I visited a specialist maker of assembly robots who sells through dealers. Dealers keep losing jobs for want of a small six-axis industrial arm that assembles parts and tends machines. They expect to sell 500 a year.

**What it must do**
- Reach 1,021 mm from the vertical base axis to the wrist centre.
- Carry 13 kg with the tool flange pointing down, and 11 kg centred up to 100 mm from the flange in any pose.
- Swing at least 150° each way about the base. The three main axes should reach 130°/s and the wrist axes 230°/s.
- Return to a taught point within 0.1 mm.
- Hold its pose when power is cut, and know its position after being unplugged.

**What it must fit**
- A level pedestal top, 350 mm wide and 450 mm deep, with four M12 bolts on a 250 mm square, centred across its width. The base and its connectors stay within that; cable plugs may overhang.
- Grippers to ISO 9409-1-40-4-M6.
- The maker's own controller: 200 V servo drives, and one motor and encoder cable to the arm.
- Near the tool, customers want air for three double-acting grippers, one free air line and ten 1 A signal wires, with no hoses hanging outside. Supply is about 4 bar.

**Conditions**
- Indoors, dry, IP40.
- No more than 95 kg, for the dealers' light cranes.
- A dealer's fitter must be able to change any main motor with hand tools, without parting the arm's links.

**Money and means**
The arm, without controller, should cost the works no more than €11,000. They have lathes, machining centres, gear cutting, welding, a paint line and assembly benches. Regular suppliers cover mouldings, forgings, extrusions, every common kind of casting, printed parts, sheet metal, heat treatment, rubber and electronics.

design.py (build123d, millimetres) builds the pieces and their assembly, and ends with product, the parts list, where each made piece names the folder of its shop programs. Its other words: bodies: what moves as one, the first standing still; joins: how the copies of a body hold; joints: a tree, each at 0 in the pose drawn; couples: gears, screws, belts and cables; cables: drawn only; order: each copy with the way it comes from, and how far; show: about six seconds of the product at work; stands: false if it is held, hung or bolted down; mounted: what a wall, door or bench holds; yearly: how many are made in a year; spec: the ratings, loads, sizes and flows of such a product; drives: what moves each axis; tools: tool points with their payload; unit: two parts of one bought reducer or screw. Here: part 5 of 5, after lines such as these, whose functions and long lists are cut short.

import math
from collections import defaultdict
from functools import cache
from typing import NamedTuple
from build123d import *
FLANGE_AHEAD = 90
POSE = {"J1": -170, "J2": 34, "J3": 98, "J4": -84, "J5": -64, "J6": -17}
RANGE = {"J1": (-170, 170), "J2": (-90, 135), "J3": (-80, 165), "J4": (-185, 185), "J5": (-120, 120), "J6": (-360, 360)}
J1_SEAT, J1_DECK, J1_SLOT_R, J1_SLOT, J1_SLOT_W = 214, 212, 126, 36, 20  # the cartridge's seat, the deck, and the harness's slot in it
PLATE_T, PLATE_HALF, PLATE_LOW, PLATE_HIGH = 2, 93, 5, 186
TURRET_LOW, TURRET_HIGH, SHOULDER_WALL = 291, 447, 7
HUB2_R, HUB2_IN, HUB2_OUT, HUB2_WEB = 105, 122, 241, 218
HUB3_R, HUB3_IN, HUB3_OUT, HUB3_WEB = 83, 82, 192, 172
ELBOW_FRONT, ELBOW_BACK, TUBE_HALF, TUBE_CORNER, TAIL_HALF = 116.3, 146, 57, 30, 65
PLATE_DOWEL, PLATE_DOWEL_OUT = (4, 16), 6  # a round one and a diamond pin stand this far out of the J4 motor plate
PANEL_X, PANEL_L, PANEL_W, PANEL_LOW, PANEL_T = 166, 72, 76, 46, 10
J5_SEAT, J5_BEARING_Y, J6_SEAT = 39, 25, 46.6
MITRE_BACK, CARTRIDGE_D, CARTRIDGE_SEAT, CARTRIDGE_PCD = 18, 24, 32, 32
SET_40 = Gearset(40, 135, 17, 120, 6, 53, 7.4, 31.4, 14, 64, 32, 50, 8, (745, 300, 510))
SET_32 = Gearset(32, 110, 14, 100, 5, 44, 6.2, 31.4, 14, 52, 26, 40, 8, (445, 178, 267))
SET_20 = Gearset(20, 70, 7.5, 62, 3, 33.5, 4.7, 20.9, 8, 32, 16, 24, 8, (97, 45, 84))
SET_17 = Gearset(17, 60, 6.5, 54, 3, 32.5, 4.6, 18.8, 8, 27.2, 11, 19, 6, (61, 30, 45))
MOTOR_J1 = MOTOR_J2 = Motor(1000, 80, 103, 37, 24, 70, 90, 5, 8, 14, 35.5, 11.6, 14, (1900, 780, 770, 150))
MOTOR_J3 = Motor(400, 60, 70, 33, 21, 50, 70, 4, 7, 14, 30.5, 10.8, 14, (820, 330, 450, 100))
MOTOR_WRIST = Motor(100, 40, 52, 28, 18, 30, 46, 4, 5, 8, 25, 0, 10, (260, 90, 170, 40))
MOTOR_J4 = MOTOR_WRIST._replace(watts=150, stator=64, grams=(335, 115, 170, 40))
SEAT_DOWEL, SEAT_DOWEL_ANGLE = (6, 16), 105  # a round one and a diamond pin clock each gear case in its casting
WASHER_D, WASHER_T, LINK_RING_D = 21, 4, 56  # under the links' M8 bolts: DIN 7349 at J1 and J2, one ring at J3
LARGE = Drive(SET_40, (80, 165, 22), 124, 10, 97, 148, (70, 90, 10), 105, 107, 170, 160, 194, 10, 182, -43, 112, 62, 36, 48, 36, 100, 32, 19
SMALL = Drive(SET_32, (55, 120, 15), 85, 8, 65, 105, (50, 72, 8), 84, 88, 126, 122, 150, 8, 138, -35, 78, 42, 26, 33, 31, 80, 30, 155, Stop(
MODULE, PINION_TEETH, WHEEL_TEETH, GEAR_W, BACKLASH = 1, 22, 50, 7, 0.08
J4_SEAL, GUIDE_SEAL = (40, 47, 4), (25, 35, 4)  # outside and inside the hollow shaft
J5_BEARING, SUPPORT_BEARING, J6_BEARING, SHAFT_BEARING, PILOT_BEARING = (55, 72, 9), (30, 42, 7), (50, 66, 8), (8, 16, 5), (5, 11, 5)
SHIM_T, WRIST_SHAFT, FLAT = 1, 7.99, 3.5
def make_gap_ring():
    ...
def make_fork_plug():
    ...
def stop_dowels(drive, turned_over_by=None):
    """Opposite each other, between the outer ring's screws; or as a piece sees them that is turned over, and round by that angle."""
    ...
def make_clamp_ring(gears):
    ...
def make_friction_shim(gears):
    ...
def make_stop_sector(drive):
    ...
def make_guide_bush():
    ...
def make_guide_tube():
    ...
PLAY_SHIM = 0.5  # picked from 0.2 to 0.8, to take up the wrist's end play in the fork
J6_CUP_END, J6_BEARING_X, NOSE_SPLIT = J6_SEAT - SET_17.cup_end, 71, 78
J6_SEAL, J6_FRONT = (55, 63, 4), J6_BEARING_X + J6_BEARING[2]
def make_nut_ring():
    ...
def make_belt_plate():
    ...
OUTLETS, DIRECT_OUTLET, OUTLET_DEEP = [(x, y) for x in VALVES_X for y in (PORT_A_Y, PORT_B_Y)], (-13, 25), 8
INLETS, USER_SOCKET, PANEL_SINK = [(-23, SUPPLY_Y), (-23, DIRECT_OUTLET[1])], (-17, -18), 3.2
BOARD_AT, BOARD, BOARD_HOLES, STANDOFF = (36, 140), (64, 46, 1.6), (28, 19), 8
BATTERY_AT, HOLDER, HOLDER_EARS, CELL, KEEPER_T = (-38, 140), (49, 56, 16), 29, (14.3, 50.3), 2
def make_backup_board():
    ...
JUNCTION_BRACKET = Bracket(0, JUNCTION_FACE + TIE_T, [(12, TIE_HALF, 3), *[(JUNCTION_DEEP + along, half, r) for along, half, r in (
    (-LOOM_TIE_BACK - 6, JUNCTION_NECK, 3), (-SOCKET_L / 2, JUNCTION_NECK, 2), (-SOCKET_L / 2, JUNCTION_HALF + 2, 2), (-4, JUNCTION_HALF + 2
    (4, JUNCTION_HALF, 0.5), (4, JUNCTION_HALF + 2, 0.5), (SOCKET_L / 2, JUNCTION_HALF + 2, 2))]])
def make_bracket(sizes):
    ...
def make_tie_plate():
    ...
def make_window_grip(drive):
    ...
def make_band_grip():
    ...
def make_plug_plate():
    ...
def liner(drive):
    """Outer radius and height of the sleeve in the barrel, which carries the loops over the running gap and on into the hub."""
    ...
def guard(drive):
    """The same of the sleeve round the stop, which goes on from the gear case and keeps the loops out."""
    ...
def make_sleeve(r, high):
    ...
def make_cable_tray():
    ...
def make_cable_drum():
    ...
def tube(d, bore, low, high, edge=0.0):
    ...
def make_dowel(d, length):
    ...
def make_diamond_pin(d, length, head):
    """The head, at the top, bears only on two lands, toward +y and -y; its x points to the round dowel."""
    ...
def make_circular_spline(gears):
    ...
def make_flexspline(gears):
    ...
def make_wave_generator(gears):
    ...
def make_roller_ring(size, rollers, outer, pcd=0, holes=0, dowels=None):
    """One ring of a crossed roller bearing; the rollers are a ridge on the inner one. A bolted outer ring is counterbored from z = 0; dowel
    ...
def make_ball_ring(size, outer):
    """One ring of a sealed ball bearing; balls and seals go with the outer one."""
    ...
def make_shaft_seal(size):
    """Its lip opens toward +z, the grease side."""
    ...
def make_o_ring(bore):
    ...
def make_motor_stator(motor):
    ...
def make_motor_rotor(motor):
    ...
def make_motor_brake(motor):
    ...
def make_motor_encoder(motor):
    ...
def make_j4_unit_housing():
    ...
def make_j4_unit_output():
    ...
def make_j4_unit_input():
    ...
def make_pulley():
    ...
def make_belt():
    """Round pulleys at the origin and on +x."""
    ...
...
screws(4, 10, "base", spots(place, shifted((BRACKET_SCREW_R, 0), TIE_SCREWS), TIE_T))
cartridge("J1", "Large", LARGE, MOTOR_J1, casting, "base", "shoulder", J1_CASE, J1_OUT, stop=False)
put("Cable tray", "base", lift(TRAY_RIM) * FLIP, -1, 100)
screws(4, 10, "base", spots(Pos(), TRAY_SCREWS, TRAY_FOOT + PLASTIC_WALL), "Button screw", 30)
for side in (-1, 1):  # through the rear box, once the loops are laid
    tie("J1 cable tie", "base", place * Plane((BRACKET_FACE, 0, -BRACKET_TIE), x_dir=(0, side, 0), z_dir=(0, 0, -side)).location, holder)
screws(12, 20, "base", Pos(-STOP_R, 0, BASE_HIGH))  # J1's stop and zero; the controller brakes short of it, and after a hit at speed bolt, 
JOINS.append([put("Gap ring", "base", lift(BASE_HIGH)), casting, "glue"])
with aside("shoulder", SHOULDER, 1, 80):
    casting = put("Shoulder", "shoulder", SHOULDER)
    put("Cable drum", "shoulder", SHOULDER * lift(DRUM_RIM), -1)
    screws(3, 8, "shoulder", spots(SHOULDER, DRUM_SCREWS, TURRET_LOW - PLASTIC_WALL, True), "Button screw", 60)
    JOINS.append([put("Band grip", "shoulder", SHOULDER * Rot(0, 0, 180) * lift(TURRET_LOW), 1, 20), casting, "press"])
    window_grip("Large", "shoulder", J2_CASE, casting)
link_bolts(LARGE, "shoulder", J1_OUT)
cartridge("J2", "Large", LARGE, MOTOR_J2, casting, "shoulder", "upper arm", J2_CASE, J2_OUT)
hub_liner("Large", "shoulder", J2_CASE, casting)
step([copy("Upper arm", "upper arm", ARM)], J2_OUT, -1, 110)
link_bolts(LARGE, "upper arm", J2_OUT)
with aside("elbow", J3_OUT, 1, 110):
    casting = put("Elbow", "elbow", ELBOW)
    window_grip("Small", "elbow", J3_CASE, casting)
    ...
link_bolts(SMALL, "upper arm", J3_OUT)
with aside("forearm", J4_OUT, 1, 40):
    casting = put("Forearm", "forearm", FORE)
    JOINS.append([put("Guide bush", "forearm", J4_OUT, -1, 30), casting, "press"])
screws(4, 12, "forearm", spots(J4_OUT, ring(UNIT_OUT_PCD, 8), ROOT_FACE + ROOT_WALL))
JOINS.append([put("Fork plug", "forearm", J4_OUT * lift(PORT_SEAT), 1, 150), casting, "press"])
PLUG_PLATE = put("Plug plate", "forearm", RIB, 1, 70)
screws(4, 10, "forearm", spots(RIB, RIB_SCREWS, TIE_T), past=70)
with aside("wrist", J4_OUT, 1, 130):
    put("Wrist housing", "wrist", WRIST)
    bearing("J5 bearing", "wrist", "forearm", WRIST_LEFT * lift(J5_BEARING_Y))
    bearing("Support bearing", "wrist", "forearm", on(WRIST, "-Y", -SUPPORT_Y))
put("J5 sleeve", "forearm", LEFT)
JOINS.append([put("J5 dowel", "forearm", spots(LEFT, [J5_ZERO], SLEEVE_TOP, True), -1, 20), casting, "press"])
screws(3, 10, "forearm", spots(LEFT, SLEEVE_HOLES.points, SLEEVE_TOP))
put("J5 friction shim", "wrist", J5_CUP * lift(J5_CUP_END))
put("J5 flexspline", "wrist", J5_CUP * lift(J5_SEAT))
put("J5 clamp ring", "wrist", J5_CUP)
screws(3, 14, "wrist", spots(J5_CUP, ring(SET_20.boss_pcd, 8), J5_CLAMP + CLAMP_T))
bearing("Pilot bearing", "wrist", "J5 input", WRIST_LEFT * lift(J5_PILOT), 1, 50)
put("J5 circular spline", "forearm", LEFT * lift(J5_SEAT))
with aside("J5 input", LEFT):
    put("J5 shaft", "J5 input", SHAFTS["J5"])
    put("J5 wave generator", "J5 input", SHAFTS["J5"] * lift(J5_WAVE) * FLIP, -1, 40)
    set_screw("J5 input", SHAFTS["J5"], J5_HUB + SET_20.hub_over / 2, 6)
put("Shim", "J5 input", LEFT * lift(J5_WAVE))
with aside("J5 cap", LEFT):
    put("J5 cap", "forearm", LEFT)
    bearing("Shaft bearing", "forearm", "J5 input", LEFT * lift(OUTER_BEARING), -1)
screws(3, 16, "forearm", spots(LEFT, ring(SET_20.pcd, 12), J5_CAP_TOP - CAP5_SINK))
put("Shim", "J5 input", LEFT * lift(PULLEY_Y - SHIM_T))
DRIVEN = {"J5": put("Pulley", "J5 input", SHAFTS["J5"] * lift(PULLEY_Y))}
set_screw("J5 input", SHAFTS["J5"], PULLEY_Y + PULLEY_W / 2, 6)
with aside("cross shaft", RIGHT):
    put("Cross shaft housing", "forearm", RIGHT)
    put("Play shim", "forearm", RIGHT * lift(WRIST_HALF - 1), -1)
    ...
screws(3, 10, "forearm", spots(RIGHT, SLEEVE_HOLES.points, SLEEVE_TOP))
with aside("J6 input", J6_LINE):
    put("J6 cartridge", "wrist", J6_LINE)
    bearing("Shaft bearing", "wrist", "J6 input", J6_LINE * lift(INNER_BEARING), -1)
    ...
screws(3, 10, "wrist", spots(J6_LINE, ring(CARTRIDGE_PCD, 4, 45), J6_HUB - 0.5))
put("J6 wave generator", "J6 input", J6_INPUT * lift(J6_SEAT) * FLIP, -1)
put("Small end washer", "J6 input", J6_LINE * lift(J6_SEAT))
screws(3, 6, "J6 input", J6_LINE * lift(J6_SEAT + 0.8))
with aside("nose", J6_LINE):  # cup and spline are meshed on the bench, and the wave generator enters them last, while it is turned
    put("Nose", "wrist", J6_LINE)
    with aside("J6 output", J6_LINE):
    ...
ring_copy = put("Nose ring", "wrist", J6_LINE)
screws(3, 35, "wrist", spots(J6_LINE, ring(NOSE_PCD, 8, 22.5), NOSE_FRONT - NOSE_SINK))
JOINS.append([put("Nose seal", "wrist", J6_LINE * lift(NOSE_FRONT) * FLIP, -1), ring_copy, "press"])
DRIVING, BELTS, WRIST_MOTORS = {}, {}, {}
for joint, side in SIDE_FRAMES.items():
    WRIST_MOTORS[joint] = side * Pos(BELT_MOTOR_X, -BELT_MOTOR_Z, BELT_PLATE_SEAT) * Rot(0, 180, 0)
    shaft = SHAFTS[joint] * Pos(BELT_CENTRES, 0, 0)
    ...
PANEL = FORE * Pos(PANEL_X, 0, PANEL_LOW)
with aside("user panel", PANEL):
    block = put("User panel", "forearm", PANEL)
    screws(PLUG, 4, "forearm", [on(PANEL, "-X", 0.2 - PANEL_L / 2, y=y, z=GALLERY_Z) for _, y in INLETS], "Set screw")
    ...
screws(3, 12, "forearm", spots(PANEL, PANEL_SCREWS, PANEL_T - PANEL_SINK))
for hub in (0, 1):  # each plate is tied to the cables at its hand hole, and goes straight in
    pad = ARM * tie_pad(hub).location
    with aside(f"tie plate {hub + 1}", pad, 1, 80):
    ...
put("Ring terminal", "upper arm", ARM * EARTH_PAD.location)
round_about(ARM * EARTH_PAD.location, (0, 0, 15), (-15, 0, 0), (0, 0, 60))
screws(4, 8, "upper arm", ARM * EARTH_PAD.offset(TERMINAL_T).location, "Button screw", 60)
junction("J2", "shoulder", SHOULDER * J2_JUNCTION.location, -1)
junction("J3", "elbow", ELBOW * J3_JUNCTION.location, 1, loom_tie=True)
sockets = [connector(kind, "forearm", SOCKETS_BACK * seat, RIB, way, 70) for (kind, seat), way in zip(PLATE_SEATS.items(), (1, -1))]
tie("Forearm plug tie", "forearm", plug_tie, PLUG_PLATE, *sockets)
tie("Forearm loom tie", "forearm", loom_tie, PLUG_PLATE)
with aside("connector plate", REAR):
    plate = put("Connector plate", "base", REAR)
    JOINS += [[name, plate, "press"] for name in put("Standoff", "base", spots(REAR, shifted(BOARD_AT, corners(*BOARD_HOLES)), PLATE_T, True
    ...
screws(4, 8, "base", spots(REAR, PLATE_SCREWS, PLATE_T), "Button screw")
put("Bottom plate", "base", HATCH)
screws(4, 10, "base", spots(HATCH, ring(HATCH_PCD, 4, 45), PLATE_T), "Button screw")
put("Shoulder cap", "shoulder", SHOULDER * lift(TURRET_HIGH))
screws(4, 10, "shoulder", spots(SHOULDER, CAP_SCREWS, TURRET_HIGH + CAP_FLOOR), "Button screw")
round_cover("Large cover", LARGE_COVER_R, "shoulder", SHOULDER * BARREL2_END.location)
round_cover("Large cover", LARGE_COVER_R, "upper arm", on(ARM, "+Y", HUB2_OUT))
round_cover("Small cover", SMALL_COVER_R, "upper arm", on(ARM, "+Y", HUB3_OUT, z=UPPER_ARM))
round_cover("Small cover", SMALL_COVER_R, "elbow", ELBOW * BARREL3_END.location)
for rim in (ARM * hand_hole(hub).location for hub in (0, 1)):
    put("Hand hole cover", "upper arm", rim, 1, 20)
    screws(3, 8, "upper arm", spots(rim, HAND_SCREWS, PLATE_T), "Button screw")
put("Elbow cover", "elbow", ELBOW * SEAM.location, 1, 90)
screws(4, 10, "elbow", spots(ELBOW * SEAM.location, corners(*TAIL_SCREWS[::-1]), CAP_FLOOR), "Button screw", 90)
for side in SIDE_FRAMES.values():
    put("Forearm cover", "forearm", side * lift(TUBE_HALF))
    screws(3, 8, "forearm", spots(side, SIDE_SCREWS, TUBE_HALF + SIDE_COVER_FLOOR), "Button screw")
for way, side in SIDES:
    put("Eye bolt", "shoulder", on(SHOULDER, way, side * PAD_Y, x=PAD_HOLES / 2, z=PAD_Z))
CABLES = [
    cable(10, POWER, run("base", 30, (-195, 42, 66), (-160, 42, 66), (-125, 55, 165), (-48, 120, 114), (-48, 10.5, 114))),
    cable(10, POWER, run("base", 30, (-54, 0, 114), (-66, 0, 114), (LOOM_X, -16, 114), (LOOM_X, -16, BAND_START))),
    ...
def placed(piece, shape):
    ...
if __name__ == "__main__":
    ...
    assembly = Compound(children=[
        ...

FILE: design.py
        *placed("Junction bracket", make_bracket(JUNCTION_BRACKET)),  # Junction bracket
        *placed("Tie plate", make_tie_plate()),  # Tie plate
        *placed("Plug plate", make_plug_plate()),  # Plug plate
        *placed("Large clamp ring", make_clamp_ring(SET_40)),  # Large clamp ring
        *placed("Small clamp ring", make_clamp_ring(SET_32)),  # Small clamp ring
        *placed("Nut ring", make_nut_ring()),  # Nut ring
        *placed("Belt plate", make_belt_plate()),  # Belt plate
        *placed("Large stop sector", make_stop_sector(LARGE)),  # Large stop sector
        *placed("Small stop sector", make_stop_sector(SMALL)),  # Small stop sector
        *placed("Band grip", make_band_grip()),  # Band grip
        *placed("Large window grip", make_window_grip(LARGE)),  # Large window grip
        *placed("Small window grip", make_window_grip(SMALL)),  # Small window grip
        *placed("Large liner", make_sleeve(*liner(LARGE))),  # Large liner
        *placed("Small liner", make_sleeve(*liner(SMALL))),  # Small liner
        *placed("Large guard", make_sleeve(*guard(LARGE))),  # Large guard
        *placed("Small guard", make_sleeve(*guard(SMALL))),  # Small guard
        *placed("Gap ring", make_gap_ring()),  # Gap ring
        *placed("Cable tray", make_cable_tray()),  # Cable tray
        *placed("Cable drum", make_cable_drum()),  # Cable drum
        *placed("Fork plug", make_fork_plug()),  # Fork plug
        *placed("Guide tube", make_guide_tube()),  # Guide tube
        *placed("Guide bush", make_guide_bush()),  # Guide bush
        *placed("Backup board", make_backup_board()),  # Backup board
        *placed("J1 circular spline", make_circular_spline(SET_40)),  # J1 circular spline
        *placed("J1 flexspline", make_flexspline(SET_40)),  # J1 flexspline
        *placed("J1 wave generator", make_wave_generator(SET_40)),  # J1 wave generator
        *placed("J2 circular spline", make_circular_spline(SET_40)),  # J2 circular spline
        *placed("J2 flexspline", make_flexspline(SET_40)),  # J2 flexspline
        *placed("J2 wave generator", make_wave_generator(SET_40)),  # J2 wave generator
        *placed("J3 circular spline", make_circular_spline(SET_32)),  # J3 circular spline
        *placed("J3 flexspline", make_flexspline(SET_32)),  # J3 flexspline
        *placed("J3 wave generator", make_wave_generator(SET_32)),  # J3 wave generator
        *placed("J5 circular spline", make_circular_spline(SET_20)),  # J5 circular spline
        *placed("J5 flexspline", make_flexspline(SET_20)),  # J5 flexspline
        *placed("J5 wave generator", make_wave_generator(SET_20)),  # J5 wave generator
        *placed("J6 circular spline", make_circular_spline(SET_17)),  # J6 circular spline
        *placed("J6 flexspline", make_flexspline(SET_17)),  # J6 flexspline
        *placed("J6 wave generator", make_wave_generator(SET_17)),  # J6 wave generator
        *placed("J4 reducer housing", make_j4_unit_housing()),  # J4 reducer housing
        *placed("J4 reducer output", make_j4_unit_output()),  # J4 reducer output
        *placed("J4 reducer input", make_j4_unit_input()),  # J4 reducer input
        *placed("Large motor stator", make_motor_stator(MOTOR_J1)),  # Large motor stator
        *placed("Large motor rotor", make_motor_rotor(MOTOR_J1)),  # Large motor rotor
        *placed("Large motor encoder", make_motor_encoder(MOTOR_J1)),  # Large motor encoder
        *placed("Large motor brake", make_motor_brake(MOTOR_J1)),  # Large motor brake
        *placed("Small motor stator", make_motor_stator(MOTOR_J3)),  # Small motor stator
        *placed("Small motor rotor", make_motor_rotor(MOTOR_J3)),  # Small motor rotor
        *placed("Small motor encoder", make_motor_encoder(MOTOR_J3)),  # Small motor encoder
        *placed("Small motor brake", make_motor_brake(MOTOR_J3)),  # Small motor brake
        *placed("J4 motor stator", make_motor_stator(MOTOR_J4)),  # J4 motor stator
        *placed("J4 motor rotor", make_motor_rotor(MOTOR_J4)),  # J4 motor rotor
        *placed("J4 motor encoder", make_motor_encoder(MOTOR_J4)),  # J4 motor encoder
        *placed("J4 motor brake", make_motor_brake(MOTOR_J4)),  # J4 motor brake
        *placed("Wrist motor stator", make_motor_stator(MOTOR_WRIST)),  # Wrist motor stator
        *placed("Wrist motor rotor", make_motor_rotor(MOTOR_WRIST)),  # Wrist motor rotor
        *placed("Wrist motor encoder", make_motor_encoder(MOTOR_WRIST)),  # Wrist motor encoder
        *placed("Wrist motor brake", make_motor_brake(MOTOR_WRIST)),  # Wrist motor brake
        *placed("Large roller bearing outer ring", make_roller_ring(LARGE.bearing, LARGE.rollers, True, LARGE.outer_pcd, LARGE.ring_holes, (LARGE.stop.dowel[0], stop_dowels(LARGE)))),  # Large roller bearing outer ring
        *placed("Large roller bearing inner ring", make_roller_ring(LARGE.bearing, LARGE.rollers, False, LARGE.inner_pcd, LARGE.ring_holes)),  # Large roller bearing inner ring
        *placed("Small roller bearing outer ring", make_roller_ring(SMALL.bearing, SMALL.rollers, True, SMALL.outer_pcd, SMALL.ring_holes, (SMALL.stop.dowel[0], stop_dowels(SMALL)))),  # Small roller bearing outer ring
        *placed("Small roller bearing inner ring", make_roller_ring(SMALL.bearing, SMALL.rollers, False, SMALL.inner_pcd, SMALL.ring_holes)),  # Small roller bearing inner ring
        *placed("J5 bearing outer ring", make_ball_ring(J5_BEARING, True)),  # J5 bearing outer ring
        *placed("J5 bearing inner ring", make_ball_ring(J5_BEARING, False)),  # J5 bearing inner ring
        *placed("Support bearing outer ring", make_ball_ring(SUPPORT_BEARING, True)),  # Support bearing outer ring
        *placed("Support bearing inner ring", make_ball_ring(SUPPORT_BEARING, False)),  # Support bearing inner ring
        *placed("J6 bearing outer ring", make_roller_ring(J6_BEARING, 57, True)),  # J6 bearing outer ring
        *placed("J6 bearing inner ring", make_roller_ring(J6_BEARING, 57, False)),  # J6 bearing inner ring
        *placed("Shaft bearing outer ring", make_ball_ring(SHAFT_BEARING, True)),  # Shaft bearing outer ring
        *placed("Shaft bearing inner ring", make_ball_ring(SHAFT_BEARING, False)),  # Shaft bearing inner ring
        *placed("Pilot bearing outer ring", make_ball_ring(PILOT_BEARING, True)),  # Pilot bearing outer ring
        *placed("Pilot bearing inner ring", make_ball_ring(PILOT_BEARING, False)),  # Pilot bearing inner ring
        *placed("Large O-ring", make_o_ring(LARGE.oring)),  # Large O-ring
        *placed("Small O-ring", make_o_ring(SMALL.oring)),  # Small O-ring
        *placed("Large adapter O-ring", make_o_ring(LARGE.motor_way)),  # Large adapter O-ring
        *placed("Small adapter O-ring", make_o_ring(SMALL.motor_way)),  # Small adapter O-ring
        *placed("Seat dowel", make_dowel(*SEAT_DOWEL)),  # Seat dowel
        *placed("Seat diamond pin", make_diamond_pin(*SEAT_DOWEL, SEAT_DOWEL[1] / 2)),  # Seat diamond pin
        *placed("Large stop dowel", make_dowel(*LARGE.stop.dowel)),  # Large stop dowel
        *placed("Small stop dowel", make_dowel(*SMALL.stop.dowel)),  # Small stop dowel
        *placed("Output dowel", tube(6, 0, 0, 12, 0.5)),  # Output dowel
        *placed("Plate dowel", tube(4, 0, 0, 16, 0.4)),  # Plate dowel
        *placed("Plate diamond pin", make_diamond_pin(*PLATE_DOWEL, PLATE_DOWEL_OUT)),  # Plate diamond pin
        *placed("J4 dowel", tube(4, 0, 0, 12, 0.4)),  # J4 dowel
        *placed("J5 dowel", tube(3, 0, 0, 10, 0.3)),  # J5 dowel
        *placed("Standoff", tube(4.2, 3, 0, STANDOFF)),  # Standoff
        *placed("Long standoff", tube(4.2, 3, 0, PLATE_T + HOLDER[2])),  # Long standoff
        *placed("Large shaft seal", make_shaft_seal(LARGE.seal)),  # Large shaft seal
        *placed("Small shaft seal", make_shaft_seal(SMALL.seal)),  # Small shaft seal
        *placed("J4 seal", make_shaft_seal(J4_SEAL)),  # J4 seal
        *placed("Guide seal", make_shaft_seal(GUIDE_SEAL)),  # Guide seal
        *placed("Nose seal", make_shaft_seal(J6_SEAL)),  # Nose seal
        *placed("Large friction shim", make_friction_shim(SET_40)),  # Large friction shim
        *placed("Small friction shim", make_friction_shim(SET_32)),  # Small friction shim
        *placed("J5 friction shim", make_friction_shim(SET_20)),  # J5 friction shim
        *placed("J6 friction shim", make_friction_shim(SET_17)),  # J6 friction shim
        *placed("Shim", tube(11, 8, 0, SHIM_T)),  # Shim
        *placed("Play shim", tube(34, 30.1, 0, PLAY_SHIM)),  # Play shim
        *placed("Ring terminal", make_ring_terminal()),  # Ring terminal
        *placed("J1 cable tie", make_j1_tie()),  # J1 cable tie
        *placed("Arm cable tie", make_arm_tie()),  # Arm cable tie
        *placed("Junction tie", make_junction_tie()),  # Junction tie
        *placed("Elbow loom tie", make_elbow_loom_tie()),  # Elbow loom tie
        *placed("Forearm plug tie", make_forearm_plug_tie()),  # Forearm plug tie
        *placed("Forearm loom tie", make_forearm_loom_tie()),  # Forearm loom tie
        *placed("Hybrid power socket", make_loom_socket("Hybrid power")),  # Hybrid power socket
        *placed("Hybrid power plug", make_loom_plug("Hybrid power")),  # Hybrid power plug
        *placed("Power socket", make_loom_socket("Power")),  # Power socket
        *placed("Power plug", make_loom_plug("Power")),  # Power plug
        *placed("Signal socket", make_loom_socket("Signal")),  # Signal socket
        *placed("Signal plug", make_loom_plug("Signal")),  # Signal plug
        *placed("Tube union", make_tube_union()),  # Tube union
        *placed("Lock nut M3", make_nut(3)),  # Lock nut M3
        *placed("Lock nut M4", make_nut(4)),  # Lock nut M4
        *placed("Nut M4", make_nut(4, False)),  # Nut M4
        *placed("Large end washer", tube(18, 6.4, 0, 1.6)),  # Large end washer
        *placed("Small end washer", tube(9, 3.2, 0, 0.8)),  # Small end washer
        *placed("Link washer", tube(WASHER_D, 8.4, 0, WASHER_T)),  # Link washer
        *placed("Buffer", make_buffer(LARGE.stop)),  # Buffer
        *placed("Small buffer", make_buffer(SMALL.stop)),  # Small buffer
        *placed("Grease nipple", make_grease_nipple()),  # Grease nipple
        *placed("Eye bolt", make_eye_bolt()),  # Eye bolt
        *placed("Pulley", make_pulley()),  # Pulley
        *placed("Belt", make_belt()),  # Belt
        *placed("Mitre gear", make_mitre_gear()),  # Mitre gear
        *placed("Valve", make_valve()),  # Valve
        *placed("Outlet", make_outlet(4)),  # Outlet
        *placed("Direct outlet", make_outlet(6)),  # Direct outlet
        *placed("Inlet", make_inlet()),  # Inlet
        *placed("Air union", make_bulkhead_union()),  # Air union
        *placed("Air union nut", make_union_nut()),  # Air union nut
        *placed("Motor socket", make_base_socket("motor")),  # Motor socket
        *placed("Base user socket", make_base_socket("user")),  # Base user socket
        *placed("User socket", make_user_socket()),  # User socket
        *placed("Dust cap", make_dust_cap()),  # Dust cap

        *placed("Cell", make_cell()),  # Cell
        *placed("Battery holder", make_battery_holder()),  # Battery holder
        *placed("Button screw M3x8", make_screw(3, 8, "Button screw")),  # Button screw M3x8
        *placed("Button screw M3x10", make_screw(3, 10, "Button screw")),  # Button screw M3x10
        *placed("Button screw M4x8", make_screw(4, 8, "Button screw")),  # Button screw M4x8
        *placed("Button screw M4x10", make_screw(4, 10, "Button screw")),  # Button screw M4x10
        *placed("Button screw M4x12", make_screw(4, 12, "Button screw")),  # Button screw M4x12
        *placed("Button screw M4x16", make_screw(4, 16, "Button screw")),  # Button screw M4x16
        *placed("Screw M3x6", make_screw(3, 6)),  # Screw M3x6
        *placed("Screw M3x8", make_screw(3, 8)),  # Screw M3x8
        *placed("Screw M3x10", make_screw(3, 10)),  # Screw M3x10
        *placed("Screw M3x12", make_screw(3, 12)),  # Screw M3x12
        *placed("Screw M3x14", make_screw(3, 14)),  # Screw M3x14
        *placed("Screw M3x16", make_screw(3, 16)),  # Screw M3x16
        *placed("Screw M3x20", make_screw(3, 20)),  # Screw M3x20
        *placed("Screw M3x35", make_screw(3, 35)),  # Screw M3x35
        *placed("Screw M4x6", make_screw(4, 6)),  # Screw M4x6
        *placed("Screw M4x10", make_screw(4, 10)),  # Screw M4x10
        *placed("Screw M4x12", make_screw(4, 12)),  # Screw M4x12
        *placed("Screw M4x16", make_screw(4, 16)),  # Screw M4x16
        *placed("Screw M5x8", make_screw(5, 8)),  # Screw M5x8
        *placed("Screw M5x16", make_screw(5, 16)),  # Screw M5x16
        *placed("Screw M5x20", make_screw(5, 20)),  # Screw M5x20
        *placed("Screw M5x30", make_screw(5, 30)),  # Screw M5x30
        *placed("Screw M5x40", make_screw(5, 40)),  # Screw M5x40
        *placed("Screw M6x16", make_screw(6, 16)),  # Screw M6x16
        *placed("Screw M6x20", make_screw(6, 20)),  # Screw M6x20
        *placed("Screw M6x25", make_screw(6, 25)),  # Screw M6x25
        *placed("Screw M6x35", make_screw(6, 35)),  # Screw M6x35
        *placed("Screw M8x30", make_screw(8, 30)),  # Screw M8x30
        *placed("Screw M12x20", make_screw(12, 20)),  # Screw M12x20
        *placed("Set screw M3x4", make_screw(3, 4, "Set screw")),  # Set screw M3x4
        *placed("Set screw M3x6", make_screw(3, 6, "Set screw")),  # Set screw M3x6
        *placed("Set screw M4x4", make_screw(4, 4, "Set screw")),  # Set screw M4x4
    ])


def hinge(name, fixed, moves, frame, axis=(0, 0, 1)):
    limits = {"range": [end - POSE[name] for end in RANGE[name]]} if name in RANGE else {}
    return {"name": name, "type": "hinge", "on": fixed, "moves": moves, "at": spot(frame, 0, 0, 0), "axis": heading(frame, *axis), **limits}


def pose(seconds, *angles):
    return {"move": {name: angle - POSE[name] for name, angle in zip(POSE, angles)}, "seconds": seconds}


product = {
    "name": "Six-axis industrial robot arm, 1,021 mm reach, 13 kg",
    "yearly": 500,
    "pieces": PIECES,
    "bodies": dict(BODIES),
    "joins": JOINS,
    # The ranges are the controller's; the stops of J1, J2 and J3 lie 2 to 3 degrees beyond them.
    "joints": [
        hinge("J1", "base", "shoulder", lift(TURRET_LOW)), hinge("J1 rotor", "base", "J1 rotor", lift(J1_SEAT)),
        hinge("J2", "shoulder", "upper arm", ARM * Pos(0, HUB2_IN, 0), (0, 1, 0)), hinge("J2 rotor", "shoulder", "J2 rotor", J2_CASE, (0, 0, -1)),
        hinge("J3", "upper arm", "elbow", ELBOW * Pos(0, HUB3_IN, 0), (0, 1, 0)), hinge("J3 rotor", "elbow", "J3 rotor", J3_CASE, (0, 0, -1)),
        hinge("J4", "elbow", "forearm", J4_LINE * lift(ELBOW_FRONT)), hinge("J4 input", "elbow", "J4 input", J4_LINE), hinge("J4 rotor", "elbow", "J4 rotor", PINION),
        hinge("J5", "forearm", "wrist", LEFT), hinge("J5 input", "forearm", "J5 input", LEFT * lift(J5_SEAT)), hinge("J5 rotor", "forearm", "J5 rotor", WRIST_MOTORS["J5"], (0, 0, -1)),
        hinge("J6", "wrist", "flange", J6_LINE * lift(J6_BEARING_X)), hinge("J6 input", "wrist", "J6 input", J6_LINE * lift(CARTRIDGE_SEAT)),
        hinge("cross shaft", "wrist", "cross shaft", RIGHT * lift(CARTRIDGE_SEAT)), hinge("J6 rotor", "forearm", "J6 rotor", WRIST_MOTORS["J6"], (0, 0, -1))],
    "couples": [
        *[{"follows": follows, "drive": joint, "ratio": way * RATIO[joint], "between": [f"{joint} wave generator-1", f"{joint} flexspline-1"], "unit": True}
          for joint, follows, way in (("J1", "J1 rotor", -1), ("J2", "J2 rotor", -1), ("J3", "J3 rotor", 1), ("J5", "J5 input", -1), ("J6", "J6 input", -1))],
        {"follows": "J4 input", "drive": "J4", "ratio": -RATIO["J4"], "between": ["J4 reducer input-1", "J4 reducer output-1"], "unit": True},
        {"follows": "J4 rotor", "drive": "J4 input", "ratio": -WHEEL_TEETH / PINION_TEETH, "between": ["J4 pinion-1", "J4 shaft-1"]},
        {"follows": "cross shaft", "drive": "J6 input", "ratio": -1, "between": [CROSS_GEAR, J6_GEAR]},
        *[{"follows": f"{joint} rotor", "drive": drive, "between": [DRIVING[joint], DRIVEN[joint]], "belt": BELTS[joint]} for joint, drive in (("J5", "J5 input"), ("J6", "cross shaft"))]],
    # Each is the motor's torque (3.18, 1.27, 0.48 and 0.32 N m, three times that at peak) through its gearing at 70 to 75%, or the reducer's limit.
    # J4's hollow shaft gets 1.08 N m; its two lip seals and the spur pair take up to 0.3, and the rest gives 27 N m, more than the reducer's 25.
    "drives": [{"joint": joint, "by": MOTORS[joint], "rated": rated, "peak": peak, "speed": speed, "brake": True, **({"with": "J5"} if joint == "J6" else {})}
               for joint, rated, peak, speed in (("J1", 220, 568, 180), ("J2", 294, 647, 150), ("J3", 106, 320, 200), ("J4", 24, 56, 260), ("J5", 23, 70, 260), ("J6", 11, 33, 420))],
    "tools": [{"on": "Tool flange-1", "at": spot(TOOL, FLANGE_AHEAD, 0, 0), "payload_kg": 13}],
    "cables": CABLES,
    "order": ORDER[0],
    "show": [pose(1.2, -120, 20, 85, 0, 75, 0), pose(0.7, -120, 52, 88, 0, 40, 0), pose(0.6, -120, 20, 85, 0, 75, 0), pose(1.5, 10, 5, 70, 110, -50, 200),
             pose(0.9, 10, 55, 60, 0, 65, 360), pose(1.6, *POSE.values())],
    "stands": False,
    "mounted": ["Base-1"],
    "spec": {"grams": 83000, "volts": 200, "ip": 40, "mates": [["Tool flange-1", "PCD 40"], ["Base-1", "holes 250"]],
             "flows": [{"of": "air", "bar": 4, "in": spot(PANEL, *INLETS[1], 2 - INLET_HIGH), "out": spot(PANEL, *DIRECT_OUTLET, PANEL_T + 2), "bore": 2}]},
}
